Owners of private pools want the floor, walls and waterline cleaned without hiring anyone. Our brand sells pool equipment online and ships it by parcel, and it needs a tracked robotic pool cleaner. Buyers send such machines back when they arrive cracked, stop climbing, or clog and can't be cleared at home. So the owner must be able to empty the dirt without turning the robot over or touching the dirt. Clearing the pump or renewing the scrubbing surfaces may take a cross-head screwdriver at most.

The robot works in chlorinated or salt water up to 35 °C and dries in full sun. It runs on our existing poolside supply through an 18 m floating cable, 11 mm across. The cable has only two cores, which must also carry the app's commands. Owners will haul the robot out by this cable, full of water, and it must survive that.

The maker has sheet-metal, machining, die-casting, welding, plastics, rubber, wire-forming and electronics shops, and the usual suppliers of motors, seals, textiles, foam and extrusions.

| Item | Target or limit |
|---|---|
| Yearly volume | 30,000 |
| Length × width × height | at most 510 × 460 × 330 mm |
| Dry mass without cable | at most 9 kg |
| Supply | 29 V DC, 180 W |
| Depth and sealing | 5 m (0.5 bar), IP68 |
| Travel speed | at least 10 m/min |
| Water filtered | at least 12 m³/h |
| Leaves and grit held | at least 3 litres |
| Lift on the carrying point | 150 N |
| Draining when lifted out | within 15 s |
| Moving pump parts | out of reach of the 12 mm test finger for household appliances |
| Drop in its carton | 0.8 m, nothing broken |

## Design

**What the water does to the layout**

The brief gives me 180 W, and most of that has to go into moving water. A pump motor of 2,800 rpm and 0.27 N m delivers 79 W at the shaft. It draws about 3.7 A from the supply. With 1 A for the drive and 0.3 A for steering I am at 5 A × 29 V = 145 W.

The dirt has to come out without turning the robot over. A bag under the floor would be simple, but the owner would have to roll a dripping machine on its back. I choose a basket that lifts out through a lid. Water enters a 150 × 22 mm slot in the floor, passes the basket's walls into the hull, and goes up through the pump to an outlet. From the rear I stack a brush, the basket (152 mm), the pump and a second brush. That needs axles 340 mm apart.

Leaves and grit stay in an inner net basket, about 178 × 98 × 193 mm inside. Less its inlet, that is 3.3 litres. Finer dirt stops at four pleated panels. Their 0.094 m² of face folds out to about 0.28 m². Two springs press the basket's gasket against the lid.

**One drive motor, and a jet that steers**

The obvious layout gives each track its own motor. In line across the sealed box, two gear motors of 96.5 mm take 193 of the 213 mm inside, and the remaining 20 mm won't hold even one 23 mm coupling. A second drive also means a second pressure seal on a slow, loaded shaft. So one motor drives the right front wheel. The right track turns the rear brush, and the brush's tube carries torque across to the left track. A slotted cup round the impeller steers by sending the jet to the rear, left or right.

The gear motor gives 1.5 N m at 110 rpm. A 12-tooth pinion in the wheel's 48-tooth ring makes that 5.4 N m after losses, at 27.5 rpm. One turn moves the track 40 × 10.35 = 414 mm, so the robot travels 11.4 m/min. The pull is 5.4 / 0.066 = 82 N. Under water the robot weighs about 8 N, and I allow 20 N for bending fins and tracks, so there is torque to spare. At the 10 N m limit the tooth force is 10 / 0.048 = 208 N. On 8 mm of module 2 acetal, with a form factor of 0.3, that is 43 MPa, under acetal's yield of about 55 MPa at 35 °C. The pinion's shank runs in a polyethylene bushing right beside the teeth, so the 6900 bearing further in doesn't carry the overhang alone.

The front brush takes its drive from the same ring through another 12-tooth gear and turns at 110 rpm, the rear one at 55. Both sets of fins reach about 2 mm below the floor line and bend on it. The soft skins button round PVC tubes. The front one comes off with its roller in place; the rear one lies under two foam rings, so that roller has to come out first.

Each track is one endless TPU moulding, made 0.65 % short. At 40 MPa modulus and 114 mm² of band that gives 30 N without a tensioner, if a warm run shows that the TPU doesn't relax too far.

**Staying on the wall**

Grip decides the climb. The rear jet leaves 32° above the robot's own horizontal. At an estimated 5.5 N of thrust, 4.7 N pushes the robot up the wall and 2.9 N presses it on. The remaining 3.3 N of weight must come from friction, so I need a coefficient of about 1.1. Hard tread won't do that on wet tile. Two foam rings on the rear roller, 88 mm across, carry the tail for this reason. How the 2.9 N splits between them and the tracks is still to be worked out. Their surface runs a third faster than the track, so they scrub as they roll; their life is open until a wear test, and may call for a tougher foam. Two foam floats under the lid and a steel bar low in the hull keep the robot upright.

**The pump**

The impeller is 72 mm across with a mean pitch of 37 mm. Without slip it would move 25 m³/h. I estimate about 14 m³/h against the real resistance, close to the motor's rated torque. The steering cup needs at most about 0.6 N m: 50 N of side load, friction 0.3, radius 40 mm. Its motor gives 1.2 N m through a 14:56 pair.

A finger can come from below or from the outlet. Eighteen vanes under the impeller leave gaps under 10 mm at their inner ends, and the cup's slots are about 9.4 mm at their inner face.

**Keeping 5 m of water out**

Separate cans for three motors and the electronics would need cables sealed between them. I put everything in one box of glass-filled polypropylene, with three shaft seals, one O-ring and small face seals at the lamp and the connector. The 3 mm cord sits in a 2.3 mm groove, a squeeze of 23 %. At 0.5 bar the 3.5 mm cover, 107 mm wide inside, sees about 0.61 × 0.05 × 107² / 3.5² = 28 MPa if it works alone. It doesn't: a 3 mm aluminium plate lies flat under it. This plate also holds the pump and steering motors and spreads the pump motor's heat (108 W in, 79 W out) to the water above. Wetted shafts are 316 stainless for salt pools.

The board has a fuse, two H-bridges, the pump's switch, and a gyro and tilt sensor. The supply sends commands as 3 V dips on the two cores, and the robot answers by keying the pump's current. Leads from the cover are long enough to plug in while it is held clear.

**Lifting, hauling, dropping**

Full, the robot is about 7.5 kg plus 16 litres, or 230 N on the cable. A ribbed clamp in a fork of the front shell is there to take that, and a rib ties the fork to a screw boss; I have yet to work out grip and stress. The handle sits at the nose, so the tail hangs and water runs to flapped drains over the rear brush. With the side drains there are about 42 cm² of openings; 16 litres from a 0.2 m head need about 7 s, before the flaps' drag. The side drains run dry first, and the rear 17 cm² alone would need about 16 s, so the rear slots may have to grow.

At 30,000 a year nearly everything is injection moulded: ASA for the sunlit shells, acetal for gears and wheels, polyethylene for wet bushings because it doesn't swell. Draft and leaning shut-off edges shape most of the parts. The aluminium plate is stamped and the drive shaft is turned and ground. Motors, seals, bearings, connector and filter media are bought. Side covers have pegs that stand in the tub's sockets, so a knock passes the wheels by.

**Assembly and service**

The sealed unit is built on its own, then lowered into the tub and screwed from below. Rear and front shells follow. Cable clamp, impeller, duct and hood go in from above, then brushes, wheels, tracks, covers, basket and lid. The owner reaches the impeller the same way back: two hood screws and the four in the duct's legs.

**Check against the brief**

- Size: met, about 455 × 416 × 294 mm.
- Mass: met, about 7.5 kg.
- Supply: about 145 W running; met if the cable's two cores together stay under about 0.9 ohm. The buyer must confirm that, and that the supply can key the dips.
- Depth and IP68: to be tested; the cover isn't proven until its bores, the plate's share and creep at 35 °C are calculated.
- Speed: met, 11.4 m/min.
- Flow: to be tested in a tank before the impeller's mould is hardened; estimate 14 m³/h.
- Debris: met, 3.3 litres.
- Finger: missed at the steering cup, to be tested at the impeller; gaps under 10 mm stop its 12 mm shank short of the impeller, but with the lid open it can touch the slow steering cup. Before release the outlet duct needs fixed bars that keep it off the cup, both at the duct's mouth and under its floor, and the tank test must include the flow they cost. The model doesn't have these bars yet.
- Emptying and pump service: met, six cross-head screws to reach the impeller.
- Brush renewal: met at the front, without tools; to be tested at the rear, where side covers, tracks and wheels come off first.
- 150 N lift, cable haul, draining, carton drop, wall climbing and waterline: to be tested.
- Chlorine, salt, heat and sun: not shown; acetal and foam need soak and UV tests, and the 304 basket springs must become 316.

Weak spots still open:

- The 0.5 mm seams between the shells are unsealed, so some water bypasses the basket. The tank test must count only filtered water; a shortfall means sealing strips.
- The open lid's stop yields from roughly 19 N at the edge, so nobody should lean on it; hinge and stop must be strengthened.
- Stiff debris thicker than 11.5 mm can't get under the intake frame; unless the buyer agrees, the tub's floor must rise.

design.py (build123d, millimetres) builds the pieces and their assembly, and ends with product, the parts list, where each made piece names the folder of its shop programs. Its other words: bodies: what moves as one, the first standing still; joins: how the copies of a body hold; joints: a tree, each at 0 in the pose drawn; after: joints that move first; holds_by: the pair that keeps a setting, or hand, or load; stops: copies that meet at the end of a range; couples: gears, screws, belts and cables; rolls: how it runs on the floor; cables: drawn only; order: each copy with the way it comes from, and how far; show: about six seconds of the product at work; comes_out: pulls right out; along: threaded on before the wire is fixed; bends: pressed aside as the other moves; in_place: wound, tied or threaded where it sits; limbs: a latch, tab or flap that bends as part of its piece; carries: the load of its use; yearly: how many are made in a year; spec: the ratings, loads, sizes and flows of such a product; turn: leaves its place by turning; drives: what moves each axis. Part 1 of 4:

FILE: design.py
"""Tracked robotic pool cleaner. X to the right, Y forward from the rear axle, Z up from the floor."""
import functools
import math

from build123d import *


# ---- Running gear
REAR_Z = 44  # rear axle height: the robot stands on its foam rings
FRONT_Y, FRONT_Z = 339, 70
TRACK_X, TRACK_W = 169.5, 38  # inner edge, width
TRACK_PITCH, TRACK_TEETH, TRACK_BAND, TOOTH_H, LUG_H = 10.35, 96, 3, 5.5, 2.6
FRONT_TEETH, REAR_TEETH = 40, 20
TENSION, END_TENSION = 0.4, 1  # the slack track is so much smaller in radius than its wheels, and so much shorter at each end: 0.65 % or 30 N in TPU of 92 Shore A
FRONT_R, REAR_R = (n * TRACK_PITCH / (2 * math.pi) for n in (FRONT_TEETH, REAR_TEETH))  # at the middle of the band
WHEELBASE = math.hypot(FRONT_Y, FRONT_Z - REAR_Z)
RAKE = math.degrees(math.atan2(FRONT_Z - REAR_Z, FRONT_Y))
MODULE, RING_TEETH, PINION_TEETH, SHIFT, GEAR_W = 2, 48, 12, 0.3, 8
GEAR_CENTRES = MODULE * (RING_TEETH - PINION_TEETH) / 2
BRUSH_ANGLE, DRIVE_ANGLE = -67.5, 135  # round the front axle, from straight ahead
BRUSH_Y, DRIVE_Y = (FRONT_Y + GEAR_CENTRES * math.cos(math.radians(a)) for a in (BRUSH_ANGLE, DRIVE_ANGLE))
BRUSH_Z, DRIVE_Z = (FRONT_Z + GEAR_CENTRES * math.sin(math.radians(a)) for a in (BRUSH_ANGLE, DRIVE_ANGLE))
WHEEL_X, WHEEL_W, GEAR_X = 171, 28.5, 178  # inner face, width, inner face of the gears
WEB_Z, HUB_L = GEAR_X - WHEEL_X + GEAR_W + 1, 25  # of the front wheel
PLAY = 0.3  # on the diameter of wet plain bearings

# ---- Skin: arches from the right rim over the crown, rear to nose; they are the cage of a smooth surface
WALL, SEAM = 2.5, 0.5
ROOT = WALL / 2  # radius of the inside corners of walls that carry load
SHUT = 3.5  # degrees that an edge leans where the halves of its mould shut on each other
ARCHES = [
    [(x, -30, z) for x, z in ((156, 120), (155, 165), (150, 192), (138, 206), (119, 214), (104, 228), (86, 240), (58, 247), (29, 250), (0, 250))],
    [(x, 12, z) for x, z in ((163, 120), (162, 165), (157, 196), (145, 215), (128, 224), (115, 248), (97, 269), (63, 281), (31, 284), (0, 284))],
    [(x, 55, z) for x, z in ((170, 120), (169, 165), (165, 197), (154, 219), (136, 226), (124, 251), (106, 277), (69, 289), (33, 291), (0, 291))],
    [(x, 125, z) for x, z in ((183, 115), (182, 155), (179, 187), (169, 209), (150, 217), (141, 247), (121, 281), (79, 292), (37, 294), (0, 294))],
    [(x, 200, z) for x, z in ((188, 110), (187, 145), (185, 168), (175, 188), (162, 198), (155, 235), (132, 276), (86, 291), (40, 294), (0, 294))],
    [(x, 260, z) for x, z in ((187, 105), (185, 140), (183, 160), (173, 173), (160, 183), (154, 224), (134, 264), (86, 283), (40, 289), (0, 289))],
    [(184, 300, 100), (182, 302, 135), (179, 303, 153), (170, 303, 165), (157, 302, 180), (149, 299, 221), (133, 296, 260), (84, 301, 271), (40, 305, 274), (0, 305, 274)],
    [(182, 326, 96), (180, 329, 125), (178, 331, 147), (167, 331, 160), (152, 329, 178), (140, 328, 212), (122, 326, 240), (80, 326, 250), (40, 331, 251), (0, 331, 251)],
    [(173, 339, 92), (171, 342, 118), (167, 344, 138), (157, 345, 153), (143, 345, 172), (129, 342, 200), (113, 338, 220), (78, 332, 208), (40, 335, 207), (0, 335, 207)],
    [(166, 349, 90), (163, 352, 112), (158, 354, 130), (149, 356, 145), (134, 357, 163), (118, 355, 186), (98, 355, 202), (70, 362, 205), (36, 367, 205), (0, 367, 205)],
    [(158, 357, 88), (155, 360, 104), (149, 363, 118), (139, 365, 130), (124, 367, 143), (106, 367, 155), (86, 368, 163), (60, 371, 167), (30, 373, 168), (0, 373, 168)],
    [(152, 362, 86), (148, 365, 95), (141, 368, 102), (131, 371, 108), (116, 374, 113), (98, 376, 117), (78, 378, 120), (54, 380, 122), (27, 381, 122), (0, 381, 122)],
    [(x, y, 84) for x, y in ((148, 365), (143, 368), (136, 371), (126, 374), (111, 377), (94, 379), (74, 381), (51, 383), (26, 384), (0, 384))],
]
STERN = [  # level rows of the rear face, which meets the arches in a crease
    [(x, y, 140) for x, y in ((204, 125), (172, 55), (153, 15), (126, -2), (85, -11), (40, -16), (0, -16))],
    [(x, y, 182) for x, y in ((202, 127), (170, 57), (151, 17), (124, 0), (84, -9), (40, -14), (0, -14))],
    [(x, y, 224) for x, y in ((198, 135), (163, 70), (141, 32), (116, 9), (80, -3), (40, -8), (0, -8))],
    [(x, y, 262) for x, y in ((194, 150), (155, 86), (130, 46), (106, 20), (74, 8), (38, 3), (0, 3))],
    [(x, y, 300) for x, y in ((190, 175), (148, 112), (120, 72), (97, 46), (68, 32), (35, 27), (0, 27))],
]
RIM = [(-40, 180), (5, 177), (52, 166), (98, 157), (154, 143), (201, 130), (258, 141), (308, 150), (334, 150), (347, 143), (358, 122), (365, 108), (371, 100), (378, 95), (400, 88)]  # lower edge of the shells (y, z)
LID_SEAM = [(-40, 253), (22, 253), (70, 242), (118, 232), (197, 211)]
LID_EDGE = [(226, 246), (243, 270), (258, 288), (268, 302)]  # its front edge, on from the seam's end
WING = [(203, 203), (218, 188), (259, 181), (316, 167), (319, 163), (308, 151), (305, 120)]  # the black shell's edge against the white
HOOD_SEAM = [(190, 241), (226, 241), (294, 254)]
HOOD_X, HOOD_FRONT, HOOD_REAR = 95, 337, 211.5
RECESS, DECK_Z, DECK_R, LIP_Z = 3.1, 270, 345, 240  # what lies under the lid
TONGUE_X, TONGUE_Z, SHELF_X, SHELF_Z = 99.3, 218, 99.2, 210
DECK_LIP_X = 134.6  # the front shell's share of the deck ends here in a blunt edge
HINGE_Y, HINGE_Z, HINGE_D, HINGE_L, HINGE_X, KNUCKLE_R, LID_OPEN = 0, 223.5, 4, 72, 20.7, 3.8, 97
NECKS, NECK_T = (HINGE_X, HINGE_X + 9.3), 4.4  # one on each side of the lid's arm
HINGE_SLIT, THROAT_RISE, HINGE_BARB = (4.3, 1.3), 20, 0.35  # the pin snaps in from behind
SIDE_OUTLET = [(282, 183, 8), (275, 233, 9), (227, 238, 8), (201, 211, 7), (221, 192, 8)]
OUTLET_X, OUTLET_RIM, OUTLET_PLAY, OUTLET_CLIPS = 128, 4, 0.2, ((2, 0.35), (3, 0.5), (4, 0.72))  # inner end; clips as (side, place along it)
REAR_OUTLET = [(-50, -18.5, 12), (0, -20, 900), (50, -18.5, 12), (64, 1, 8), (55, 17, 5), (-55, 17, 5), (-64, 1, 8)]
FUNNEL_INLET = [(-48.5, -18.2, 5), (0, -19.2, 900), (48.5, -18.2, 5), (49.5, 1, 90), (48.5, 17, 4), (-48.5, 17, 4), (-49.5, 1, 90)]
OUTLET_TILT, OUTLET_SLANT, FUNNEL, LOUVRE_PITCH, LOUVRE = 32, 8, 16.5, 4, (1.3, 8)  # the jet leaves so steeply that it presses the robot on a wall
FUNNEL_LIP = 0.8  # the funnel's flare starts from a blunt edge
OUTLET_PLANE = Plane((0, 15, 272), (1, 0, 0), (0, -math.cos(math.radians(OUTLET_TILT)), math.sin(math.radians(OUTLET_TILT))))
BEZEL = [(0, 104, 600), (66, 108, 14), (86, 148, 8), (0, 152, 600), (-86, 148, 8), (-66, 108, 14)]
BEZEL_CLIP_X, BEZEL_CLIP_Z, LENS_Y, LENS_Z = 55, 130, 384.2, 116
LENS_HOLE = (30, 12, 3)
LENS = [(-21, -9, 2), (21, -9, 2), (17, 9, 4), (-17, 9, 4)]
GROMMET, GROMMET_HOLE = (-78, 319, 232), 26  # the cable's plug passes through the hole
CABLE_D, ANCHOR_Z, ANCHOR_T, CLAMP, CLAMP_NECK, CLAMP_BEAD, CLAMP_SCREW_X = 11, 200, 3, (32, 9, 15), 16, 0.6, 12.2  # a ribbed clamp on the cable sits in a fork of the front shell
ANCHOR_RIB_T = 2  # a rib ties the fork to a screw boss
HANDLE_LEAN, FOOT_Y = 29, 294.5
SEAT = Plane((0, 334, 218), (1, 0, 0), (0, math.sin(math.radians(HANDLE_LEAN)), math.cos(math.radians(HANDLE_LEAN))))  # the handle's feet stand on it
FOOT_SCREWS = [(s * x, y) for s in (1, -1) for x, y in ((111, -11), (114, -29))]
HANDLE_FRONT = [(126, 200), (123, 219), (114, 243), (99, 267), (76, 281), (40, 284), (0, 284)]  # cages of its outer edges (x, z)
HANDLE_REAR = [(146, 216), (142, 234), (132, 256), (113, 275), (86, 288), (45, 292), (0, 292)]
HANDLE_FACES = (((334, 218), 26), ((332, 291), 44))  # a point (y, z) and the lean of the front and rear faces
HANDLE_GAP = [(101, 170, 0), (98, 246, 30), (76, 267, 22), (0, 269, 900)]  # the room for the hand
LATCH_W, LATCH_Z, LATCH_Y, LEAF_X, LEAF_W, LEAF_SCREW_Y, LATCH_LIFT = 94, 276, 258.5, 17, 12, 228, 9
HOOK_X, HOOK_Y, HOOK_BARB, CATCH_Z = 43.5, 250, 2.4, 256
FINGER_SCOOP, BAFFLE_Y = (72, 270, 260), 239  # width, rear edge and floor; a rib of the lid walls the latch off from the hull
LINER_Z, LINER_POST_Z, LINER_SCREWS, MOUTH_X = 240, 264, [(x, 168) for x in (-90, -54, 54, 90)], 43
CHANNEL_X, LINTEL_Y, LINTEL_Z, DAM_Y = MOUTH_X + WALL + 0.4, 38.8, 277.4, 17.5  # half the width of the lid's channel, which fits round the scoop; the ribs that close it over and under the grille
SILL_R = 2.2  # the water turns into the channel round this edge of the liner
FLOAT, FLOAT_R, FLOAT_AT = (52, 96, 25), 3, (77.5, 108)  # they leave 0.8 kg of weight under water
HOOD_SCREW, HOOD_LEDGE, TOE_X, TOE_Z = (122, 220), (50, 6, 0, (0, 336)), 45, 209.8  # the hood's front edge lies on a ledge, and two toes go under the shell
GATE_RELIEF, HANDLE_GATE, LINER_GATE = 0.8, (111, -WALL / 2), (100.4, -24)  # a face keeps so far clear of the stub of its neighbour's gate; places on the right seat
REAR_LAND, FRONT_LAND, LID_LAND = -13.5, 383.1, 256  # small flats where the gates are cut off

# ---- Tub
FLOOR_Z, SIDE_X, CHEEK_X, CHEEK_R, FORK_X = 14, 158, 159, 57, 168
CHEEK_GAP, CHEEK_GAP_R = (325, 347, 84.5), 4  # from, to, floor: the cheek is open where the hull curves away from it
GUSSET_X, GUSSET_Z, GUSSET_KNEE, GUSSET_T = 138, 54, (148, 73, 20), 2.6  # inner end, foot, knee (x, z, radius) and thickness of the rib behind the front axle
HULL = [(0, 8), (50, 8), (100, 15), (136, 28), (156, 52), (157, 82), (157, 115), (157, 200), (157, 300), (157, 335), (149, 356), (120, 366), (60, 374), (0, 374)]  # plan at the foot of the ribs
RIB_PITCH, RIB_H, PLAIN_SIDE = 7.3, 1, (205, 345)
RIM_LIP = 1.5  # the ribs end in a smooth lip close inside the shells, so that the pump draws through the basket
REAR_SCOOP, FRONT_SCOOP = 48.5, 41
INTAKE_Y, INTAKE, SPOUT_Z = 160, (150, 22), 55
INTAKE_SCREWS, COMB_H, COMB_PITCH = [(x, INTAKE_Y + y) for x in (-100, 100) for y in (-22, 22)], 5, 32
SPRINGS, SPRING_D, SPRING_WIRE, SPRING_FREE = [(-86, 131), (86, 131)], 16, 1.1, 36
BALLAST, BALLAST_Y, BALLAST_Z, BALLAST_PITCH, BALLAST_HOLE = (120, 20, 6), 78, 28, 80, 4.5
DRAIN_PLUGS, PLUG_Y, PLUG_Z = (-75, -25, 25, 75), 25, 91
SIDE_FLAP, FLAP_PEGS, FLAP_T, FLAP_HOLE = (54, 45, 3, (0, 3.5)), [(-15, 21), (15, 21)], 1.5, 3.7
SIDE_DRAIN, BRACKET_X, BRACKET_SCREWS = (162, 43, 50, 30), 166, (-38, 38)  # y, z, length, height
REAR_POSTS = [(s * x, y, z) for s in (1, -1) for x, y, z in ((130, 19, 186), (168, 180, 168))]  # seats of the black shell
FRONT_POSTS = [(s * x, y, z) for x, y, z in ((60, 356, 183), (138, 288.5, 218)) for s in (1, -1)]  # before and behind the handle's feet
COVER_PEGS, COVER_CLIPS, SOCKET_X, PEG_X = [(s, k * v) for s, v in ((108, 20), (243, 33)) for k in (1, -1)], ((88, -1), (262, 1)), 186, 172  # along the track's middle line
STUB_R, STUB_X, STOP_X, HUB_R, COVER_X = 13, 196.3, 168.4, 16, 200  # the front axle behind the cover

# ---- Brushes
REAR_TUBE, FRONT_TUBE, TUBE_WALL, NOTCH = (50, 311), (40, 280), 2.4, (6, 8)  # PVC pipe: diameter, length; drive notch: width, depth
SKIN_T, STRETCH, FIN_ROWS, REAR_FIN_R, FRONT_FIN_R = 2, 0.97, 14, 46, 39  # the fins sweep 2 below the floor, and bend on it
SKIN_SEAM, SKIN_TAB, TAB_PITCH, SEAM_TURN = 1, (6, 14, 9), 28, 270  # the seam takes the place of one row and lies underneath; its tabs: neck, head, length
SKIN_SLOTS = [(-11.8, 5.6, 147.3), *((3.6, 2, z) for z in (22, 78.8, 147.3))]  # place round the rear skin, length, place along it
REAR_FINS = [(-6.8, 6.8), *((s * c - 13.2, s * c + 13.2) for s in (1, -1) for c in (22, 50.4, 78.8, 135.5))]
RING_X, RING_W, RING_BORE = 107, 23, 53
FRONT_FINS, CHEVRON, FRONT_GUARD_R = 19, 1.2, 28  # fins in a row; degrees from one to the next; the disc at each end
JOURNAL_R, HEX_AF, HEX_END, SLEEVE_R, SLEEVE_L, GUARD_R, BUSHING_L = 13, 22, 24, 16.5, 20.1, 30, 25.5  # journals and hexagons
SMALL_JOURNAL_R, SMALL_HEX_AF, HOLDER_R, HOLDER_X, HOLDER_DEEP, HOLDER_SCREW = 6, 10, 11, 155.9, 10.4, 25

# ---- Motor unit
BOX = [(-108, 223, 14), (112, 223, 14), (112, 337, 14), (-108, 337, 14)]
BOX_WALL, BOX_Z, FLANGE_Z, COVER_Z, WELL_Z, FEET_Z = 3.5, 73, 132, 147.5, 24, 58
BOX_ROOT = BOX_WALL / 2  # radius of the inside corners of box and cover, which bear the water's pressure
BOX_SCREWS = [*((x, y) for x in (-88, -28, 32, 92) for y in (216, 344)), (-115, 280), (119, 272)]
BOX_PINS = [(-115, 250), (119, 245)]
BOX_FEET = [(-85, 245), (85, 245), (-85, 296), (85, 296)]
CORD, GROOVE = 3, (3.9, 2.3)
PUMP_Y, PUMP_D, PUMP_L, PUMP_PCD, PUMP_PILOT, PLATE_T = 262, 63, 92, 40, 22, 3  # the pump motor's pilot and its seal share one bore
PLATE_Z = COVER_Z - BOX_WALL - PLATE_T  # the plate lies flat under the cover, on thermal paste, and spreads the motors' heat to the water over it
PLATE = [(-102, 229, 9), (106, 229, 9), (106, 288, 4), (60, 288, 12), (60, 331, 4), (-102, 331, 9)]
PLATE_SCREWS = [(-92, 240), (-92, 305), (-48, 262), (-28, 305), (94, 252), (38, 292)]  # the last holds the clip for the supply leads
VALVE_MODULE, VALVE_TEETH, VALVE_PINION, VALVE_ANGLE, VALVE_Z = 1.5, 56, 14, -20, 170
VALVE_CENTRES = VALVE_MODULE * (VALVE_TEETH + VALVE_PINION) / 2
VALVE_MOTOR = (VALVE_CENTRES * math.cos(math.radians(VALVE_ANGLE)), PUMP_Y + VALVE_CENTRES * math.sin(math.radians(VALVE_ANGLE)))
VALVE_CAN, VALVE_OFFSET, VALVE_CAN_TURN, VALVE_PCD, VALVE_BOSS = (37, 24, 34.5, 30.8), 7, 150, 31, (12, 6)  # gearbox and can: diameter, length; the shaft stands off their middle
VALVE_BEARING_Z, VALVE_SEAL_Z, VALVE_BOSS_Z, VALVE_WELL_Z = 156, 161.5, 169.3, 62
VALVE_SHAFT_D = 5.97  # the 696 bearing slides over it, so that pressing the outer ring home puts no force on the gearbox
IMPELLER_R, IMPELLER_Z, IMPELLER_H, BLADE_ARC, BLADE_RISE = 36, 174, 14.5, -100, 10.4  # left-handed: turning anticlockwise, it lifts the water
BLADE_Z, BLADE_CAMBER, BLADE_ROOT, BLADE_TIP = 2.5, 0.5, (1.4, 3), (0.9, 1.5)  # height of the leading edge, camber; thickness (at the edges, in the middle)
DUCT_Z, DRUM_R, DRUM_Z, DUCT_X = 196, 41, 250, 126
CUP_R, SLOT_PITCH, HOME_LUG, GUARD_VANES = 39.5, 19, 25 * 360 / VALVE_TEETH, 18  # the diverter; its lug stands on a tooth
CHANNEL = [(82, 239), (DUCT_X + 8, 220), (DUCT_X + 8, 271), (50, 285)]  # inside of one side arm
SCOOP, SCOOP_Z, MOUTH_Y = [(MOUTH_X, 213.3), (MOUTH_X, 236.5), (25, 236.5), (9, 253)], 270, 214  # inside of the scoop, which takes the water from the diverter's side and top to the lid
DUCT_LEGS, LEG_Z = [(s * x, y) for s in (1, -1) for x, y in ((75, 228.5), (52, 298))], 160
DUCT_SCREWS = [(s * x, y) for s in (1, -1) for x, y in (HOOD_SCREW, (92, 283))]
SHAFT_D, JOURNAL_D, SHAFT_COLLAR, SHAFT_THREAD, SHAFT_FLATS = 8, 10, (12, 5), 9, (16, 6)  # ends, journal, collar (diameter, length), tapped depth, flats (length, across)
MOTOR_X, COUPLING_X, COUPLING, COUPLING_HUB, BEARING_X, SEAL_X, SNOUT_X, SHAFT_END_X = 71, 83, (20, 23), 8, 111.5, 118, 126, 150
SHAFT_X, SET_SCREWS = COUPLING_X + COUPLING[1] - COUPLING_HUB, (COUPLING_HUB / 2, COUPLING[1] - COUPLING_HUB / 2)
PINION_BUSH, PINION_BUSH_X = (20.4, 15), 175  # diameter, length; the face of its boss on the tub
DRIVE_D, DRIVE_CAN_D, DRIVE_GEAR, DRIVE_CAN, DRIVE_BOSS, DRIVE_PCD, DRIVE_DEEP = 36, 35.8, 39.5, 57, (22, 2.5), 28, 7  # the drive's gear motor
MOUNT_SCREWS, MOUNT_Z = [(MOTOR_X + 14, y) for y in (269, 286)], 87
BOARD, BOARD_AT, BOARD_HOLES = (62, 92, 1.6), (-70, 276, 86), [(x, y) for x in (-26, 26) for y in (-41, 41)]
BOARD_PLUGS = {"supply": (-8, 38), "drive": (24, 24), "pump": (24, 6), "diverter": (24, -14), "lamp": (12, 38)}
SOCKET, SOCKET_FLAT, PLUG_TURN, PLUG_ARM = (80, 308), 9.3, 150, (33, 38)  # the flat stops the socket turning; the angled plug's arm: height, length
LAMP_Y, LAMP_Z, POUCH, POUCH_AT = 337, 120, (32, 24, 12), (6, PUMP_Y, WELL_Z + BOX_WALL)

# ---- Basket
BASKET_Y, BASKET, TRAY_Z, SHOULDER_Z, COLLAR, COLLAR_Z = 131, (236, 152), 40, 218, (212, 134), 238
BASKET_Z, BASKET_DRAFT, PANEL_Z, PANEL_H = TRAY_Z + WALL, 0.55, 137, 150
WIDE_PANEL, NARROW_PANEL, PANEL_TAB = (204, 4), (126, 3), (12, 18)  # window width, bays; the tab over a wide window
PANEL_FACE, PANEL_FLANGE, PANEL_DEEP, NIB_W = 2, 3, 10.5, 12  # the flange lies inside the wall, where the water presses it on
CORNER, CORNER_Z, CORNER_POST = (8.4, 5.5), (60, 208), (7, 184)  # hollow of the basket's corners: size, from and to; its post's diameter and foot
TRAY_H, TRAY_LUGS, LUG_W, LUG_Z = 12, (-50, 50), 14, 57  # the floor's rim holds the walls in, and its four arms hang on lugs
GASKET_H = LINER_Z - COLLAR_Z + 0.6  # the springs push the basket up, and its lip bends against the lid
BAIL_Z, BAIL_L, BAIL_W, BAIL_T, PIVOT_D, PIVOT_L = 225.6, 118, 15, 8, 5, 12.9
NET, NET_Z, NET_WALL, NET_DRAFT, NET_LEDGE, NET_WINDOW_Z, NET_T = (192, 104), 237.5, 2, 0.6, 4, (72, 205), 0.3  # the inner basket for leaves and grit
NET_PIVOT_Z, NET_HANDLE = 224, (3.5, 9)  # its handle's thickness and height
INLET, CHIMNEY_Z = (INTAKE[0] + 6.6, INTAKE[1] + 6.6, 5, (0, INTAKE_Y - BASKET_Y)), 62  # it slips over the tub's spout
INLET_FLAP, FLAP_RIB, FLAP_RIB_PITCH = (INTAKE[0] + 16, INTAKE[1] + 26, 5, (0, INLET[3][1] - 7)), (2, 5), 14
FLAP_SCREWS, FLAP_SPIGOT = [(x, INLET[3][1] - 25) for x in (-55, 55)], (6.2, 1.2)  # the screws seat on spigots
NET_GATE = (0, -10)
PILOT = {3.5: 2.8, 4.2: 3.4}  # for thread-forming screws


# ======== Modelling aids
def lean(degrees):
    return math.tan(math.radians(degrees))


def polar(r, degrees):
    return r * math.cos(math.radians(degrees)), r * math.sin(math.radians(degrees))


def cut(*tools):
    add(list(tools), mode=Mode.SUBTRACT)


def keep(tool):
    add(tool, mode=Mode.INTERSECT)


def blend(features, r, mode=Mode.ADD):
    """Features that meet the piece in a round root."""
    add(features, mode=mode)
    fillet(edges(Select.NEW), r)


def whole(shape):
    """A boolean's result as one shape."""
    return Compound(list(shape)) if isinstance(shape, list) else shape


def outline(points):
    """A closed wire through corners (u, v), or (u, v, radius) where they are rounded."""
    spots, runs = [Vector(p[0], p[1]) for p in points], []
    for k, (p, b) in enumerate(zip(points, spots)):
        u, v = (spots[k - 1] - b).normalized(), (spots[(k + 1) % len(spots)] - b).normalized()
        half, r = math.radians(u.get_angle(v)) / 2, p[2] if len(p) > 2 else 0
        runs.append([b + u * (r / math.tan(half)), b + (u + v).normalized() * (r / math.sin(half) - r), b + v * (r / math.tan(half))] if r else [b])
    edges = []
    for run, following in zip(runs, runs[1:] + runs[:1]):
        edges += [Edge.make_three_point_arc(*run)] if len(run) > 1 else []
        edges.append(Edge.make_line(run[-1], following[0]))
    return Wire(edges)


def grown(points, by):
    """The corners of an outline that lies so much further out."""
    spots, out = [Vector(p[0], p[1]) for p in points], []
    turn = math.copysign(1, sum(a.cross(b).Z for a, b in zip(spots, spots[1:] + spots[:1])))
    for k, (p, b) in enumerate(zip(points, spots)):
        u, v = (b - spots[k - 1]).normalized(), (spots[(k + 1) % len(spots)] - b).normalized()
        move = (u + v).cross(Vector(0, 0, turn)) * (by / (1 + u.dot(v)))
        r = p[2] if len(p) > 2 else 0
        out.append((b.X + move.X, b.Y + move.Y, r and max(r + by * math.copysign(1, turn * u.cross(v).Z), 0.3)))
    return out


def oblong(w, h, r=0, at=(0, 0)):
    return [(at[0] + i * w / 2, at[1] + j * h / 2, r) for i, j in ((-1, -1), (1, -1), (1, 1), (-1, 1))]


def hexagon(across_flats):
    return [polar(across_flats / math.sqrt(3), 60 * k) for k in range(6)]


def stacked(*levels):
    """A ruled loft through (wire, z) levels."""
    return Solid.make_loft([Pos(0, 0, z) * wire for wire, z in levels], ruled=True)


def drafted(points, z0, z1, draft=0.0, plane=Plane.XY):
    """An outline extruded from z0 to z1, narrowing by the draft angle on its way."""
    if draft:
        return plane * stacked((outline(points), z0), (outline(grown(points, -abs(z1 - z0) * lean(draft))), z1))
    return plane * Solid.extrude(Pos(0, 0, z0) * Face(outline(points)), (0, 0, z1 - z0))


def fence(points, thick, z0, z1, draft=0.6, plane=Plane.XY):
    """A wall inside an outline, thinning from z0 to z1."""
    past = math.copysign(0.5, z1 - z0)
    return drafted(points, z0, z1, draft, plane) - drafted(grown(points, -thick), z0 - past, z1 + past, -draft, plane)


def across(points, x0=-300, x1=300, draft=0.0):
    """A side outline (y, z) extruded along X."""
    return drafted(points, x0, x1, draft, Plane.YZ)


def along(points, y0, y1, draft=0.0):
    """A rear outline (x, z) extruded along Y."""
    return drafted(points, -y0, -y1, draft, Plane.XZ)


def block(x, y, z):
    return Solid.make_box(abs(x[1] - x[0]), abs(y[1] - y[0]), abs(z[1] - z[0]), Plane((min(x), min(y), min(z))))


def turned(points, at=(0, 0), plane=Plane.XY):
    """A profile (r, z) revolved about an upright axis."""
    return plane * Pos(at[0], at[1]) * Solid.revolve(Plane.XZ * Face(outline(points)), 360, Axis.Z)


def post(at, d, z0, z1, draft=1.0, plane=Plane.XY):
    """A round boss or hole of diameter d at z0, narrowing by the draft angle toward z1."""
    return turned([(0, z0), (d / 2, z0), (d / 2 - abs(z1 - z0) * lean(draft), z1), (0, z1)], at, plane)


def pilot(at, screw, z0, z1, plane=Plane.XY):
    """The hole for a thread-forming screw that enters at z0, with its lead-in."""
    r, way = PILOT[screw] / 2, math.copysign(1, z1 - z0)
    return turned([(0, z0 - way), (r + 0.5, z0 - way), (r + 0.5, z0), (r + 0.05, z0 + way * 0.6), (r + 0.05 - abs(z1 - z0) * lean(0.65), z1), (0, z1)], at, plane)


def handed(shape):
    """A feature of the right side, and its twin on the left."""
    return [shape, shape.mirror(Plane.YZ)]


def height(line, y):
    """A line of (y, z) points, read at y."""
    (y0, z0), (y1, z1) = next(((a, b) for a, b in zip(line, line[1:]) if y <= b[0]), line[-2:])
    return z0 + (z1 - z0) * (y - y0) / (y1 - y0)


def gear(module, teeth, shift, thinning, tip=1.0, root=1.25):
    """The outline of an involute gear, 20 degrees, with a tooth on +X."""
    pitch = module * teeth / 2
    base, involute = pitch * math.cos(math.radians(20)), lambda a: math.tan(a) - a
    top, low = pitch + module * (tip + shift), pitch - module * (root - shift)
    thick = module * (math.pi / 2 + 2 * shift * lean(20)) - thinning
    half = lambda r: math.degrees(thick / (2 * pitch) + involute(math.radians(20)) - involute(math.acos(min(base / r, 1))))
    start, edges = max(base, low), []
    flank = (start, (2 * start + top) / 3, top)
    for k in range(teeth):
        at = lambda r, way, step=0: polar(r, 360 * (k + step) / teeth + way * half(r))
        edges += [Edge.make_line(at(low, -1), at(start, -1))] if low < base else []
        edges += [Edge.make_three_point_arc(*(at(r, -1) for r in flank)), Edge.make_line(at(top, -1), at(top, 1)), Edge.make_three_point_arc(*(at(r, 1) for r in flank[::-1]))]
        edges += [Edge.make_line(at(start, 1), at(low, 1))] if low < base else []
        edges.append(Edge.make_line(at(low, 1), at(low, -1, 1)))
    return Face(Wire(edges))


def teeth(face, z0, z1):
    return Solid.extrude(Pos(0, 0, z0) * face, (0, 0, z1 - z0))


def refine(points):
    """One step of cubic subdivision of an open cage; its ends stay."""
    out = [points[0]]
    for a, b, c in zip(points, points[1:], points[2:]):
        out += [(a + b) / 2, (a + b * 6 + c) / 8]
    return [*out, (points[-2] + points[-1]) / 2, points[-1]]


def faired(points, steps=1):
    """Points on the smooth curve of a cage."""
    points = [Vector(p) for p in points]
    for _ in range(steps):
        points = refine(points)
    return [points[0], *((a + b * 4 + c) / 6 for a, b, c in zip(points, points[1:], points[2:])), points[-1]]


def curve(points):
    return Edge.make_spline(points, parameters=list(range(len(points))))


def bow(points):
    """A smooth curve closed by its chord."""
    return Wire([curve(points), Edge.make_line(points[-1], points[0])])


def both_sides(half):
    """A row that runs from the right to the middle, carried on to the left."""
    return [*half, *((-p[0], *p[1:]) for p in half[::-1] if p[0])]


def caged(rows, inset, inside):
    """The solid behind a cage's surface, set in toward the point inside. Its first and last rows are flat."""
    net = list(zip(*(faired(column, 2) for column in zip(*(faired(both_sides(row)) for row in rows)))))
    at = lambda i, j: net[max(0, min(i, len(net) - 1))][max(0, min(j, len(net[0]) - 1))]
    normal = lambda i, j: (at(i + 1, j) - at(i - 1, j)).cross(at(i, j + 1) - at(i, j - 1)).normalized()
    middle = len(net) // 2, len(net[0]) // 2
    way = inset * math.copysign(1, normal(*middle).dot(Vector(inside) - at(*middle)))
    sections = []
    for i, row in enumerate(net):
        moves = [normal(i, j) * way for j in range(len(row))]
        if i in (0, len(net) - 1):
            flat = Vector(0, 0, 1) if abs(row[0].Z - row[middle[1]].Z) < 1e-6 else Vector(0, 1, 0)
            moves = [m - flat * m.dot(flat) for m in moves]
        sections.append(bow([p + m for p, m in zip(row, moves)]))
    return Solid.make_loft(sections)


@functools.cache
def skin(inset=0.0):
    """The body's outer shape, or the room that lies inset behind it."""
    return caged(ARCHES, inset, (0, 200, 100))


@functools.cache
def stern_skin(inset=0.0):
    """The skin with its creased rear face."""
    return skin(inset) - (block((-260, 260), (-60, 110), (141, 299)) - caged(STERN, inset, (0, 200, 200)))


@functools.cache
def sculpted(body):
    return [face for face in body.faces() if face.geom_type == GeomType.BSPLINE and face.area > 20000 and len(face.edges()) and face.normal_at().Z > -0.2]


def reach(body, start, way):
    """How far it is from a point inside the body to its sculpted surface."""
    start, way = Vector(start), Vector(way).normalized()
    hits = [(p - start).dot(way) for face in sculpted(body) for p, _ in face.find_intersection_points(Axis(start, way))]
    return min(h for h in hits if h > -10)


# ======== Tub
TRACK_PLANE = Plane((0, 0, REAR_Z), (0, *polar(1, RAKE)), (1, 0, 0))  # X along the right track's middle line, Z outward


def above_rim(lift):
    return across([*((y, z + lift) for y, z in RIM), (RIM[-1][0], 320), (RIM[0][0], 320)])


def rib_foot(y):
    return 88 - y / 30


@functools.cache
def hull_stations():
    """Round the right half of the hull, one for each rib: foot point, outward way, rim height, and how far it flares."""
    plan = Edge.make_spline(faired([(-x, y) for x, y in HULL[2:0:-1]] + HULL + [(-x, y) for x, y in HULL[-2:-4:-1]])[4:-4], tangents=[(1, 0), (-1, 0)])
    count, stations = round(plan.length / RIB_PITCH), []
    for k in range(count + 1):
        foot, out = plan.position_at(k / count), plan.tangent_at(k / count).cross(Vector(0, 0, 1))
        flare = 8
        for _ in range(3):
            y = foot.Y + out.Y * flare
            rim = min(height(RIM, y), sum(height(RIM, y + d) for d in (-6, 0, 6)) / 3)
            flare = reach(stern_skin(WALL), (foot.X, foot.Y, height(RIM, y) + 2), out) - RIB_H - 0.8
        stations.append((foot, out, rim, flare))
    return stations


def hull_profile(foot, out, rim, flare, proud, drop, start=None):
    """The wall from the foot of the ribs up through its flare, moved out by proud and down by drop."""
    z0 = rib_foot(foot.Y + out.Y * proud)
    rise = min(1.2 * flare + 6, 30, 0.7 * (rim - z0))
    slope = 0.018 * (rim - rise - z0)
    lip, sag = (flare + RIM_LIP, drop) if start else (flare + RIM_LIP - proud, 0.4)
    rows = [(slope / 2, (z0 + rim - rise) / 2), (slope, rim - rise), (slope + 0.1 * flare, rim - 0.33 * rise - drop), (0.85 * flare, rim - 0.14 * rise - 1 - drop),
            (lip, rim - 1.5 - sag), (lip + 0.1, rim + 5 - sag), (lip + 0.3, rim + 16), (lip + 0.9, 205 - drop * bool(start))]
    return faired([foot + out * (o + proud) + Vector(0, 0, z) for o, z in [start or (0, z0), *rows]])


def ring_round(half):
    return Wire([Edge.make_spline([*half, *(Vector(-p.X, p.Y, p.Z) for p in half[-2:0:-1])], periodic=True, parameters=list(range(2 * len(half) - 1)))])


def ribbed_hull():
    """The ribbed, flaring upper hull as a solid: a strip for each crest, flank and groove."""
    stations, profiles = hull_stations(), []
    for a, b in zip(stations, stations[1:]):
        plain = PLAIN_SIDE[0] < a[0].Y < PLAIN_SIDE[1]
        for t, h in ((0.5, 0),) if plain else ((0.22, 0), (0.37, RIB_H), (0.63, RIB_H), (0.78, 0)):
            profiles.append(hull_profile(*(p + (q - p) * t for p, q in zip(a, b)), h, 0.8 * h))
    profiles += [[Vector(-p.X, p.Y, p.Z) for p in points] for points in profiles[::-1]]
    edges = [curve(points) for points in profiles]
    strips = [Face.make_surface_from_curves(a, b) for a, b in zip(edges, edges[1:] + edges[:1])]
    return Solid(Shell([*strips, *(Face(Wire.make_polygon([points[k] for points in profiles])) for k in (0, -1))])).fix()


def scoops(more):
    """The hollows in which the brushes turn."""
    rear, front = REAR_SCOOP + more, FRONT_SCOOP + more
    return [across([(-60, 0), (rear + 0.8, 0), (rear - 0.9, REAR_Z + rear, rear), (-60, REAR_Z + rear)]),
            across([(BRUSH_Y - front - 0.7, 0), (BRUSH_Y + front + 0.7, 0), (BRUSH_Y + front - 0.7, BRUSH_Z + front, front - 0.1), (BRUSH_Y - front + 0.7, BRUSH_Z + front, front - 0.1)])]


@functools.cache
def tub_room(wall):
    profiles = [hull_profile(*station, -wall - 0.1, -wall - 0.3, (-0.75, FLOOR_Z + wall)) for station in hull_stations()]
    sides = handed(Shell.make_loft([Wire([curve(points)]) for points in profiles]).faces()[0])
    caps = [Face(Wire([side.edges().sort_by(Axis.Z)[k] for side in sides])) for k in (0, -1)]
    return Solid(Shell([*sides, *caps])).fix().cut(*scoops(wall))


def tub_hollow(standing):
    """The tub's inside, with round corners along its floor and scoops and at the foot of all that stands on them."""
    with BuildPart() as hollow:
        add(tub_room(WALL))
        fillet([e for e in hollow.edges() if e.bounding_box().max.Z < 100 and (e.geom_type != GeomType.LINE or e.center().Z < FLOOR_Z + 2 * WALL)], ROOT)
        blend(standing, ROOT, Mode.SUBTRACT)
    return hollow.part


def well(at, top, foot, wall):
    """A hollow post that a screw goes up through: its bore, or with wall its outside."""
    return post(at, 9.2 + 2 * wall, top - WALL + wall * WALL / 2.1, foot, -0.65)


def tub_wells(wall):
    return [*(well(p, p[2], 100, wall) for p in REAR_POSTS), *(well(p, p[2], 70 if p[1] > FRONT_Y else FLOOR_Z - 1, wall) for p in FRONT_POSTS), *(well(p, FEET_Z, FLOOR_Z - 1, wall) for p in BOX_FEET)]


def plate_inside(z):
    return 156.3 - (z - FLOOR_Z) * lean(0.6)


def flank(z0=-30, z1=260):
    """All that lies outside the right fork and cheek, and between them outside the hull."""
    between = across([(49.5, FLOOR_Z + 1), (305, FLOOR_Z + 1), (305, CHEEK_GAP[2]), (CHEEK_GAP[1], CHEEK_GAP[2]), (CHEEK_GAP[1] + 2.5, z1), (46.5, z1)], 148, 260)
    return whole(along([(plate_inside(z0), z0), (260, z0), (260, z1), (plate_inside(z1), z1)], -100, 460).fuse(between))


def guard_room(more=0.0):
    """The recess in the right fork for the sleeve's guard disc, open below and behind."""
    r, x = GUARD_R + 1 + more, FORK_X - 3.5 + more
    return across([(-100, -40), (r + 1.2, -40), (r, REAR_Z + r, r - 0.1), (-100, REAR_Z + r)], 147, 170) & along([(147, -41), (x, -41), (x - 1.2, 90), (147, 90)], -110, 60)


def axle_stub(root):
    """A tube round a screw boss, joined by four webs. Its Z is the robot's X."""
    with BuildPart() as stub:
        add(turned([(STUB_R + 1.45, root), (STUB_R + 1.45, CHEEK_X), (STUB_R + 0.44, CHEEK_X, 1), (STUB_R - 0.05, STUB_X), (STUB_R - 2.1, STUB_X), (STUB_R - 2.6, root)]))
        add(post((0, 0), 8.9, root, STUB_X, 0.75))
        with PolarLocations(0, 4, 45):
            add(drafted(oblong(8.5, 2, 0, (7.4, 0)), root, STUB_X - 5, 0.55))
        fillet([e for e in stub.edges(Select.NEW) if e.length > 20], 1)
        with PolarLocations(0, 4, 45):
            add(drafted(oblong(6, 2.2, 0, (STUB_R + 2.5, 0)), root, STOP_X, 0.6))  # stops for the bushing
    return stub.part


def axle_gusset(root):
    """It ties the cheek behind the front of the axle stub to the hull and to the roof of the brush's scoop."""
    _, front, top = CHEEK_GAP
    rib = drafted(oblong(40, GUSSET_T, 0, (root, front - GUSSET_T / 2)), top, GUSSET_Z, 0.55)
    return rib & along([(root, GUSSET_Z), (root, top), (GUSSET_X, top), (GUSSET_X, BRUSH_Z + FRONT_SCOOP), GUSSET_KNEE], FRONT_Y, front + 1)


def side_frame():
    """Fork, side plate and cheek of the right side, with all that stands on them."""
    jaw = SLEEVE_R + 0.1
    fork = [(-15, REAR_Z - 22, 3), (45, FLOOR_Z + 1, 0), (78, FLOOR_Z + 1, 0), (78, 80, 4), (42, 80, 20), (-15, REAR_Z + 22, 3)]
    y, z, w, h = SIDE_DRAIN
    axle, root = (FRONT_Y, FRONT_Z), 156.3
    with BuildPart() as frame:
        add(across(fork, 148, FORK_X, 0.6))
        ribs = [post((0, REAR_Z), 2 * jaw + 4.6, 150, 170, 0.6, Plane.YZ), across(oblong(20, 2 * jaw + 3.6, 0, (-10, REAR_Z)), 150, 170, 0.6), across(oblong(20, 60, 0, (-19.5, REAR_Z)), 150, 170, 0.6),
                across(oblong(3, 70, 0, (50.3, 47)), 147, FORK_X - 2, 0.6), across(oblong(66, 2.4, 0, (47, REAR_Z)), 147, FORK_X - 2, 0.6), across(oblong(70, 80, 0, (15, 47)), 147, SIDE_X), guard_room(WALL)]
        cut(across(grown(fork, -2.5), 148, FORK_X + 1, -0.6).cut(*ribs))
        cut(post((0, REAR_Z), 2 * jaw, 150, 170, 0, Plane.YZ), across([(0, REAR_Z - jaw + 0.5), (0, REAR_Z + jaw - 0.5), (-8, REAR_Z + jaw - 0.5), (-16, REAR_Z + jaw + 2), (-16, REAR_Z - jaw - 2), (-8, REAR_Z - jaw + 0.5)], 150, 170))
        with Locations((0, 0, REAR_Z)):
            add([Rot(a, 0, 0) * block((154, FORK_X - 1), (SLEEVE_R - 1, SLEEVE_R + 1), (-1.5, 1.5)) for a in (-15, 15)])  # keys between the sleeve's ribs
        cut(guard_room())
        add(block((155, SIDE_X), (77, 305), (FLOOR_Z + 1, 76)))
        add(post(axle, 2 * CHEEK_R, 154, CHEEK_X, 0, Plane.YZ) - above_rim(-2.5) - block((150, 160), (0, 420), (0, FLOOR_Z + 1)))
        cut(across([(CHEEK_GAP[0], CHEEK_GAP[2], CHEEK_GAP_R), (CHEEK_GAP[1], CHEEK_GAP[2]), (CHEEK_GAP[1] + 1.6, 169), (CHEEK_GAP[0], 169)], 150, 160))
        cut(across(oblong(2 * HOLDER_R + 0.4, 80, HOLDER_R + 0.1, (BRUSH_Y, BRUSH_Z + HOLDER_R + 0.2 - 40)), 150, 170))
        cut(*(post((BRUSH_Y + s * HOLDER_SCREW, BRUSH_Z), 3.9, 150, 170, 0, Plane.YZ) for s in (1, -1)))
        cut(block((root, 160), (CHEEK_GAP[0] + CHEEK_GAP_R, FRONT_Y + 0.5), (75.5, CHEEK_GAP[2] + 1)) - scoops(WALL)[1])  # cored where the hull lies behind it
        add(Plane.YZ * Pos(*axle) * axle_stub(root - 1))
        cut(pilot(axle, 4.2, STUB_X, CHEEK_X + 2, Plane.YZ), across(oblong(6, 4.2, 0, (FRONT_Y + STUB_R - 1, FRONT_Z)), STUB_X - 8, STUB_X + 1, -0.6))  # keyway
        add([post(p, 14, SIDE_X - 1, SOCKET_X, 0.8, TRACK_PLANE) for p in COVER_PEGS])
        cut(*(turned([(0, SIDE_X), (3, SIDE_X), (3.2, PEG_X), (4.1, PEG_X), (4.3, SOCKET_X - 0.5), (5, SOCKET_X + 0.1), (0, SOCKET_X + 0.1)], p, TRACK_PLANE) for p in COVER_PEGS))
        add([post((y + d, z), 8, SIDE_X - 1, BRACKET_X - 2, 0.6, Plane.YZ) for d in BRACKET_SCREWS])
        cut(*(pilot((y + d, z), 3.5, BRACKET_X - 2, SIDE_X - 2.3, Plane.YZ) for d in BRACKET_SCREWS))
        add([post((y + u, z + v), 4, SIDE_X - 1, SIDE_X + 4, 0.6, Plane.YZ) for u, v in FLAP_PEGS])  # pegs for the flap
        keep(flank())
        add(block((153, root), (CHEEK_GAP[0], FRONT_Y + 3), (BRUSH_Z + FRONT_SCOOP - 8, CHEEK_GAP[2])) - scoops(0)[1])
        add(axle_gusset(root))
    return frame.part


def side_openings():
    """What goes through the right wall: the drain, and slots with a tooth for the cover's clips."""
    y, z, w, h = SIDE_DRAIN
    drains = [across(oblong(w / 3 - 3, h, 2, (y + k * w / 3, z)), 148, SIDE_X + 0.2, -1) for k in (-1, 0, 1)]
    slot = [(-3, -7.5), (1.3, -7.5), (1.3, -3), (0.4, -3), (0.4, 3), (1.3, 3), (1.3, 7.5), (-3, 7.5)]
    return [*drains, *(drafted([(s + way * u, v) for u, v in slot], 148, SIDE_X + 0.2, 0, TRACK_PLANE) for s, way in COVER_CLIPS)]


def pinion_bore():
    """The seat of the pinion's bushing, with its keyway."""
    (d, length), face = PINION_BUSH, PINION_BUSH_X
    seat = turned([(0, 148), (8.7, 148), (8.9, face - length - 0.5), (d / 2 - 0.16, face - length - 0.5), (d / 2, face), (d / 2, face + 1), (0, face + 1)], (DRIVE_Y, DRIVE_Z), Plane.YZ)
    return whole(seat.fuse(across(oblong(3.2, 6, 0, (DRIVE_Y, DRIVE_Z + d / 2 + 1)), face - 3, face + 1)))

def rear_drains():
    return [drafted(oblong(24, w, 0, (x, y)), 45, 95, -0.6) for x in (-70, -42, -14, 14, 42, 70) for y, w in ((34.5, 7), (43.5, 5))]


def make_tub():
    floor = FLOOR_Z + WALL
    lower = [ring_round([foot + out * o + Vector(0, 0, z) for foot, out, *_ in hull_stations()]) for o, z in ((-0.95, FLOOR_Z), (-0.2, 90))]
    with BuildPart() as tub:
        add(whole(Solid.make_loft(lower, ruled=True).fuse(ribbed_hull()).cut(*scoops(0))), clean=False)
        add([*handed(side_frame()), post((DRIVE_Y, DRIVE_Z), PINION_BUSH[0] + 5.6, 155.2, PINION_BUSH_X, 0.6, Plane.YZ), *(post(p, 16, 200, p[2] + 2, 0) for p in FRONT_POSTS[2:])], clean=False)
        posts = tub_wells(2.1)
        add(above_rim(2).cut(*posts[:len(REAR_POSTS + FRONT_POSTS)]), mode=Mode.SUBTRACT, clean=False)
        standing = [
            *posts[len(REAR_POSTS):],
            stacked(*((outline(grown(oblong(*INTAKE, 2, (0, INTAKE_Y)), more)), z) for more, z in ((3.2, floor - 1), (2.85, SPOUT_Z - 5), (1.4, SPOUT_Z)))),  # its taper finds the basket
            *(post(p, 8.4, floor - 1, floor + 10.5) for p in INTAKE_SCREWS),
            *(post((s * BALLAST_PITCH / 2, BALLAST_Y), 8.4, floor - 1, BALLAST_Z) for s in (1, -1))]
        inside = [
            *posts[:len(REAR_POSTS)],
            *(turned([(4.2, floor - 1), (SPRING_D / 2 - SPRING_WIRE + 0.07, floor - 1), (SPRING_D / 2 - SPRING_WIRE + 0.04, floor + 2.5), (6, floor + 7), (4.4, floor + 7)], p) for p in SPRINGS),
            *(post((x, PLUG_Y), 9, 80, PLUG_Z) for x in DRAIN_PLUGS),
            *(turned([(4.3, FEET_Z - 1), (6.6, FEET_Z - 1), (6.5, FEET_Z + 3), (4.8, FEET_Z + 3), (4.35, FEET_Z + 2)], p) for p in BOX_FEET if p[0] > 0),  # cups that line the motor unit up with the pinion's bushing
            *(drafted(oblong(30, 2.4, 0, (0, 0)), 50, 100, 0.55, Plane((x, 36, 0), (0, 1, 0))) & scoops(WALL + 5)[0] for x in (-56, 0, 56)),  # ribs over the drain
            *(rib for y in (74, 196) for rib in handed(drafted(oblong(18, 2.3, 0, (BASKET[0] / 2 - 1, y)), floor - 1, TRAY_Z - 0.2, 0.55))),  # a full filter presses the basket down on these
            *(rib for y in (74, 196) for rib in handed(drafted(oblong(40, 2.4, 0, (BASKET[0] / 2 + 22.8, y)), floor - 1, 76, 0.55) - along([(110, 48), (140, 78), (110, 78)], 0, 300)))]  # basket guides
        add(tub_hollow(standing).cut(*inside), mode=Mode.SUBTRACT, clean=False)
        add([
            *tub_wells(0), *(post(p, 4.6, p[2] - 4, p[2] + 1, 0) for p in REAR_POSTS + FRONT_POSTS), *(post(p, 4.6, FEET_Z - 4, FEET_Z + 1, 0) for p in BOX_FEET),
            drafted(oblong(*INTAKE, 2, (0, INTAKE_Y)), FLOOR_Z - 1, SPOUT_Z + 1, -0.6),
            *(pilot(p, 3.5, FLOOR_Z, floor + 9) for p in INTAKE_SCREWS),
            *(pilot((s * BALLAST_PITCH / 2, BALLAST_Y), 4.2, BALLAST_Z, floor - 0.7) for s in (1, -1)),
            *(post((x, PLUG_Y), 4, 78, PLUG_Z + 1, 0) for x in DRAIN_PLUGS),
            *rear_drains(), pinion_bore(), *(h for opening in side_openings() for h in handed(opening))], mode=Mode.SUBTRACT, clean=False)
    return tub.part


# ======== Shells, hood and handle
def deck(drop):
    return post((0, DECK_Z - DECK_R), 2 * (DECK_R - drop), -150, -330, 0, Plane.XZ)


def tongue(more, end=50):
    """The lid's rear tongue, seen from behind."""
    top = LID_SEAM[0][1] + 1
    half = [(135, 320), (135, top - more), (TONGUE_X + (top - TONGUE_Z) * lean(SHUT) + more, top - more, 9 - more), (TONGUE_X + more, TONGUE_Z - more, 4 + more)]
    return along(both_sides(half), -50, end)


def under_lid(more, lift):
    """All that lies above the lid's seam and behind its front edge."""
    return across([*((y, z + lift) for y, z in LID_SEAM[:-1]), (LID_SEAM[-1][0] + more, LID_SEAM[-1][1] + lift), *((y + more, z) for y, z in LID_EDGE), (LID_SEAM[0][0], 320)])


def lip_end(z, more):
    """A point (y, z) on the joint between the black shell's lip and the white shell, under the lid."""
    y, foot = LID_SEAM[-1]
    return y + more - (z - foot) * lean(SHUT), z + more


def rear_region(more=0.0):
    lip = [(78, LIP_Z + more), lip_end(LIP_Z, more)]
    return across([*((y, z + more) for y, z in LID_SEAM[:3]), *lip, *((y + more, z + more) for y, z in [LID_SEAM[-1], *WING]), (WING[-1][0], 100), (LID_SEAM[0][0], 100)])


def rear_body(inset):
    """The black shell's shape, with the lip that steps in under the lid."""
    step = across([(66, height(LID_SEAM, 66) - inset), *((y, z - inset) for y, z in LID_SEAM[2:]), (205, LID_SEAM[-1][1] - 2 - inset), (205, 262), (66, 262)])
    return stern_skin(inset) - (step - skin(RECESS + inset))


def hinge_bore(d, x0, x1):
    return post((HINGE_Y, HINGE_Z), d, x0, x1, 0, Plane.YZ)


def tongue_relief():
    """What the lid's lower edge sweeps as it opens."""
    radius = lambda x: math.hypot(max(reach(stern_skin(0), (x, 40, TONGUE_Z), (0, -1, 0)) - 40 + HINGE_Y, 0), HINGE_Z - TONGUE_Z) + 0.45
    return turned([(0, -84), *((radius(abs(x)), x) for x in range(-84, 85, 14)), (0, 84)], (HINGE_Y, HINGE_Z), Plane.YZ)


def hinge_seat(x0, x1):
    """The pin lies under a solid hook, which takes the basket's springs and the open lid's leverage; a slit makes the jaw below it a spring."""
    r, (c, s) = HINGE_D / 2, (math.cos(math.radians(THROAT_RISE)), math.sin(math.radians(THROAT_RISE)))
    throat = [(0, r), (4.2, r + 0.3), (4.2, -r - 0.5), (1.9, HINGE_BARB - r), (0, HINGE_BARB - r)]
    throat = across([(HINGE_Y - out * c + up * s, HINGE_Z + out * s + up * c) for out, up in throat], x0, x1)
    slit = across(oblong(HINGE_SLIT[0] + 0.4, HINGE_SLIT[1], 0.6, (HINGE_Y + HINGE_SLIT[0] / 2 - 0.2, HINGE_Z - 1.5)), x0, x1)
    return whole(hinge_bore(HINGE_D, x0, x1).fuse(throat, slit))


def gate_land(y):
    return block((-90, 90), (y, y + math.copysign(5, y)), (80, 300))


def hanging_boss(at, z, screw, plane=Plane.XY):
    """A hollow screw boss that hangs from a shell down to z."""
    return post(at, 1.9 * screw, z, z + 60, -0.9, plane) - pilot(at, screw, z, z + 59, plane)


def over_shelf():
    """The room above the shelf that carries the hinge."""
    wall = [(x, 40.4 - reach(stern_skin(WALL), (x, 40, TONGUE_Z), (0, -1, 0))) for x in (104, 91, 78, 65, 52, 26, 0)]
    return drafted(both_sides([(104, 55), *wall]), SHELF_Z + WALL, 240, -0.6)


def knuckle_slots():
    return [slot for x in NECKS for slot in handed(drafted(oblong(NECK_T + 0.4, 15.8, 0, (x + NECK_T / 2, 3.7)), HINGE_Z, SHELF_Z - 1, -SHUT))]


def make_rear_shell():
    bosses = [hanging_boss(p, p[2], 4.2) for p in REAR_POSTS]
    shelf = drafted(oblong(2 * SHELF_X, 80, 0, (0, 9)), SHELF_Z, TONGUE_Z - 1, 0.6).cut(over_shelf(), *knuckle_slots())
    braces = [b for x in (NECKS[0] - 2.2, (sum(NECKS) + NECK_T) / 2, NECKS[1] + NECK_T + 2.2) for b in handed(across([(-20, SHELF_Z + 1), (-20, SHELF_Z - 20), (20, SHELF_Z - 12), (46, SHELF_Z + 1)]) & drafted(oblong(1.7, 70, 0, (x, 14)), SHELF_Z + 1, SHELF_Z - 21, 0.55))]
    neck = [(HINGE_Y - KNUCKLE_R, HINGE_Z - KNUCKLE_R, KNUCKLE_R - 0.1), (11.2, HINGE_Z - KNUCKLE_R, 3), (12, SHELF_Z + 1, 0), (36, SHELF_Z + 1, 0), (16, HINGE_Z + 11, 6), (HINGE_Y - 1.2, HINGE_Z + 8, 2), (HINGE_Y - 2.4, HINGE_Z + 2, 0), (HINGE_Y - KNUCKLE_R, HINGE_Z, 0)]
    with BuildPart() as shell:
        add(rear_body(0) & rear_region(), clean=False)
        add([tongue(SEAM / 2), block((-300, 300), (-60, 420), (60, 260)) - above_rim(0), tongue_relief()], mode=Mode.SUBTRACT, clean=False)
        add(rear_body(WALL).cut(shelf, *braces, *bosses), mode=Mode.SUBTRACT, clean=False)
        add([n for x in NECKS for n in handed(across(neck) & drafted(oblong(NECK_T + 0.1, 60, 0, (x + NECK_T / 2, 15)), SHELF_Z, HINGE_Z + 12, 0.52))], clean=False)
        add([*handed(hinge_seat(NECKS[0] - 1, NECKS[1] + NECK_T + 1)), gate_land(REAR_LAND)], mode=Mode.SUBTRACT, clean=False)
    return shell.part


@functools.cache
def front_body(inset):
    """The white covers' shape, with the deck that lies under the lid and the latch."""
    lidded = under_lid(SEAM + inset, -inset).fuse(drafted(oblong(LATCH_W + 3 + 2 * inset, 64 + 2 * inset, 4 + inset, (0, 259)), 255, 300, -2)) & block((-200, 200), (192, 320), (190, 310))
    return (skin(inset) & block((-200, 200), (195 + inset / 4, 400), (86 + inset / 4, 300))) - (lidded - (skin(RECESS + inset) & deck(inset)))


def hood_region(more):
    sides = across([*((y + more * (y > 290), z - more) for y, z in HOOD_SEAM), (HOOD_SEAM[-1][0] + more, 310), (HOOD_SEAM[0][0], 310)])
    return whole(sides.fuse(drafted(oblong(2 * (HOOD_X + more), 80, 6 + more, (0, HOOD_FRONT + more - 40)), 195, 305, -0.6)))


def foot_profile(inset):
    """The side outline of the pocket for a handle's foot, or of the room so far behind its walls."""
    edge = SEAT.offset(-inset)
    (y0, z0), (y1, z1) = ((p.Y, p.Z) for p in (edge.from_local_coords((0, v)) for v in (-60, 12)))
    y = FOOT_Y - 0.4 - inset
    z = height([(y0, z0), (y1, z1)], y)
    return [(y, z), (y1, z1), (y1, 300), (y - ((300 - z) * lean(SHUT) if inset == WALL else 1), 300)]


def foot_pockets(inset):
    return handed(across(foot_profile(inset), HOOD_X - 6, 180))


def outlet_window(more, x0=OUTLET_X - 10, x1=200):
    return across(grown(SIDE_OUTLET, more - OUTLET_RIM), x0, x1)


def lens_hole(more):
    return grown(oblong(*LENS_HOLE, (0, LENS_Z)), more)


def nose_openings(end=400):
    return [along(lens_hole(2), 365, end), *(along(oblong(12.4, 4, 0, (s * BEZEL_CLIP_X, BEZEL_CLIP_Z + 0.8)), 365, end) for s in (1, -1))]


def anchor_plan(more, rear=10):
    """The inside of the pocket for the cable's clamp; it is open to the rear."""
    x, y, _ = GROMMET
    return [(-HOOD_X - more, y - rear), (x + 17 + more, y - rear), (x + 17 + more, HOOD_FRONT + more), (-HOOD_X - more, HOOD_FRONT + more, 6 + more)]


def before_anchor_mouth(floor):
    """All that lies ahead of the pocket's open end, which leans."""
    end = lambda z: (GROMMET[1] - 10 - (z - ANCHOR_Z) * lean(SHUT), z)
    return across([end(floor), (360, floor), (360, 250), end(250)])


def anchor_room():
    return drafted(anchor_plan(0.05, 14), ANCHOR_Z + ANCHOR_T, 240, -0.6)


def anchor_fork():
    """The clamp's beads snap into its two notches, which also take the cable's twist."""
    x, y, _ = GROMMET
    r = CLAMP_NECK / 2 + 0.15
    throat = [(x + u, y + v) for u, v in both_sides([(r - 0.4, 1.7), (r + CLAMP_BEAD, 0), (r, -1), (r, -5), (r + 2, -11)])]
    return whole(post(GROMMET, 2 * r, ANCHOR_Z, ANCHOR_Z + ANCHOR_T, 0).fuse(drafted(throat, ANCHOR_Z, ANCHOR_Z + ANCHOR_T)))


def anchor_rib():
    """It runs under the pocket's low wall and takes the cable's pull to the boss of the nearest screw."""
    x, y, z = FRONT_POSTS[1]
    rear, wall, top = GROMMET[1] - 8, HOOD_FRONT + WALL / 2, ANCHOR_Z + 15
    side = [(rear, ANCHOR_Z + 1), (rear + 0.1, ANCHOR_Z - 3), (y - 10, z + 2), (y - 3, z + 2), (y - 3, top), (wall, top), (wall, ANCHOR_Z + 1)]
    return across(side) & drafted(oblong(ANCHOR_RIB_T, 100, 0, (x, y - 20)), top, z, 0.55)


def gate_reliefs():
    """Dimples in the right seat, for the stubs that the sprues leave under the handle and its liner."""
    return [drafted(plan, 0, -GATE_RELIEF, 35, SEAT) for plan in (oblong(6, 3.4, 1, (HANDLE_GATE[0], -1.7)), oblong(3.6, 6, 1, LINER_GATE))]


def front_shell(stock):
    """Its side outlets are moulded with so much stock on their edges."""
    bosses = [hanging_boss(p, p[2], 4.2) for p in FRONT_POSTS]
    bosses += handed(drafted(oblong(14, 4, 0, (TOE_X, HOOD_FRONT + 2.3)), TOE_Z, 225, -0.6))
    anchor = (drafted(anchor_plan(WALL, 13), ANCHOR_Z, 240, -0.6) & before_anchor_mouth(ANCHOR_Z - 1)).cut(anchor_room(), anchor_fork(), block((GROMMET[0], 0), (300, HOOD_FRONT + 0.3), (ANCHOR_Z + 10, 250)))
    with BuildPart() as shell:
        add(front_body(0).cut(*foot_pockets(0)), clean=False)
        add(hood_region(0.001), mode=Mode.SUBTRACT, clean=False)
        add([rear_region(SEAM), block((-300, 300), (-60, 420), (60, 260)) - above_rim(0), across([(180, 211), lip_end(211, SEAM), lip_end(250, SEAM), (180, 250)])], mode=Mode.SUBTRACT, clean=False)
        add(front_body(WALL).cut(*foot_pockets(WALL)).cut(*bosses), mode=Mode.SUBTRACT, clean=False)
        add(block((-DECK_LIP_X, DECK_LIP_X), (190, 232), (230, 250)), mode=Mode.SUBTRACT, clean=False)
        add([drafted(oblong(*HOOD_LEDGE), 210.8, 213.1), (anchor.fuse(anchor_rib()) & front_body(1)).cut(*foot_pockets(1))], clean=False)
        seats = [SEAT.offset(-WALL / 2).from_local_coords(p) for p in FOOT_SCREWS]
        add([*handed(outlet_window(OUTLET_PLAY - stock)), *nose_openings(), gate_land(FRONT_LAND), *gate_reliefs(),
             *(drafted(oblong(4.6, 5.8, 2.2, (p.X, p.Y)), p.Z - 6, p.Z + 6) for p in seats)], mode=Mode.SUBTRACT, clean=False)
    return shell.part


def make_front_shell():
    return front_shell(0)


def finger_scoop(inset):
    """It lets the fingers under the latch."""
    w, y, z = FINGER_SCOOP
    return drafted(oblong(w + 2 * inset, 80 + 2 * inset, 8 + inset, (0, y + 40)), z - inset, 300, -3)
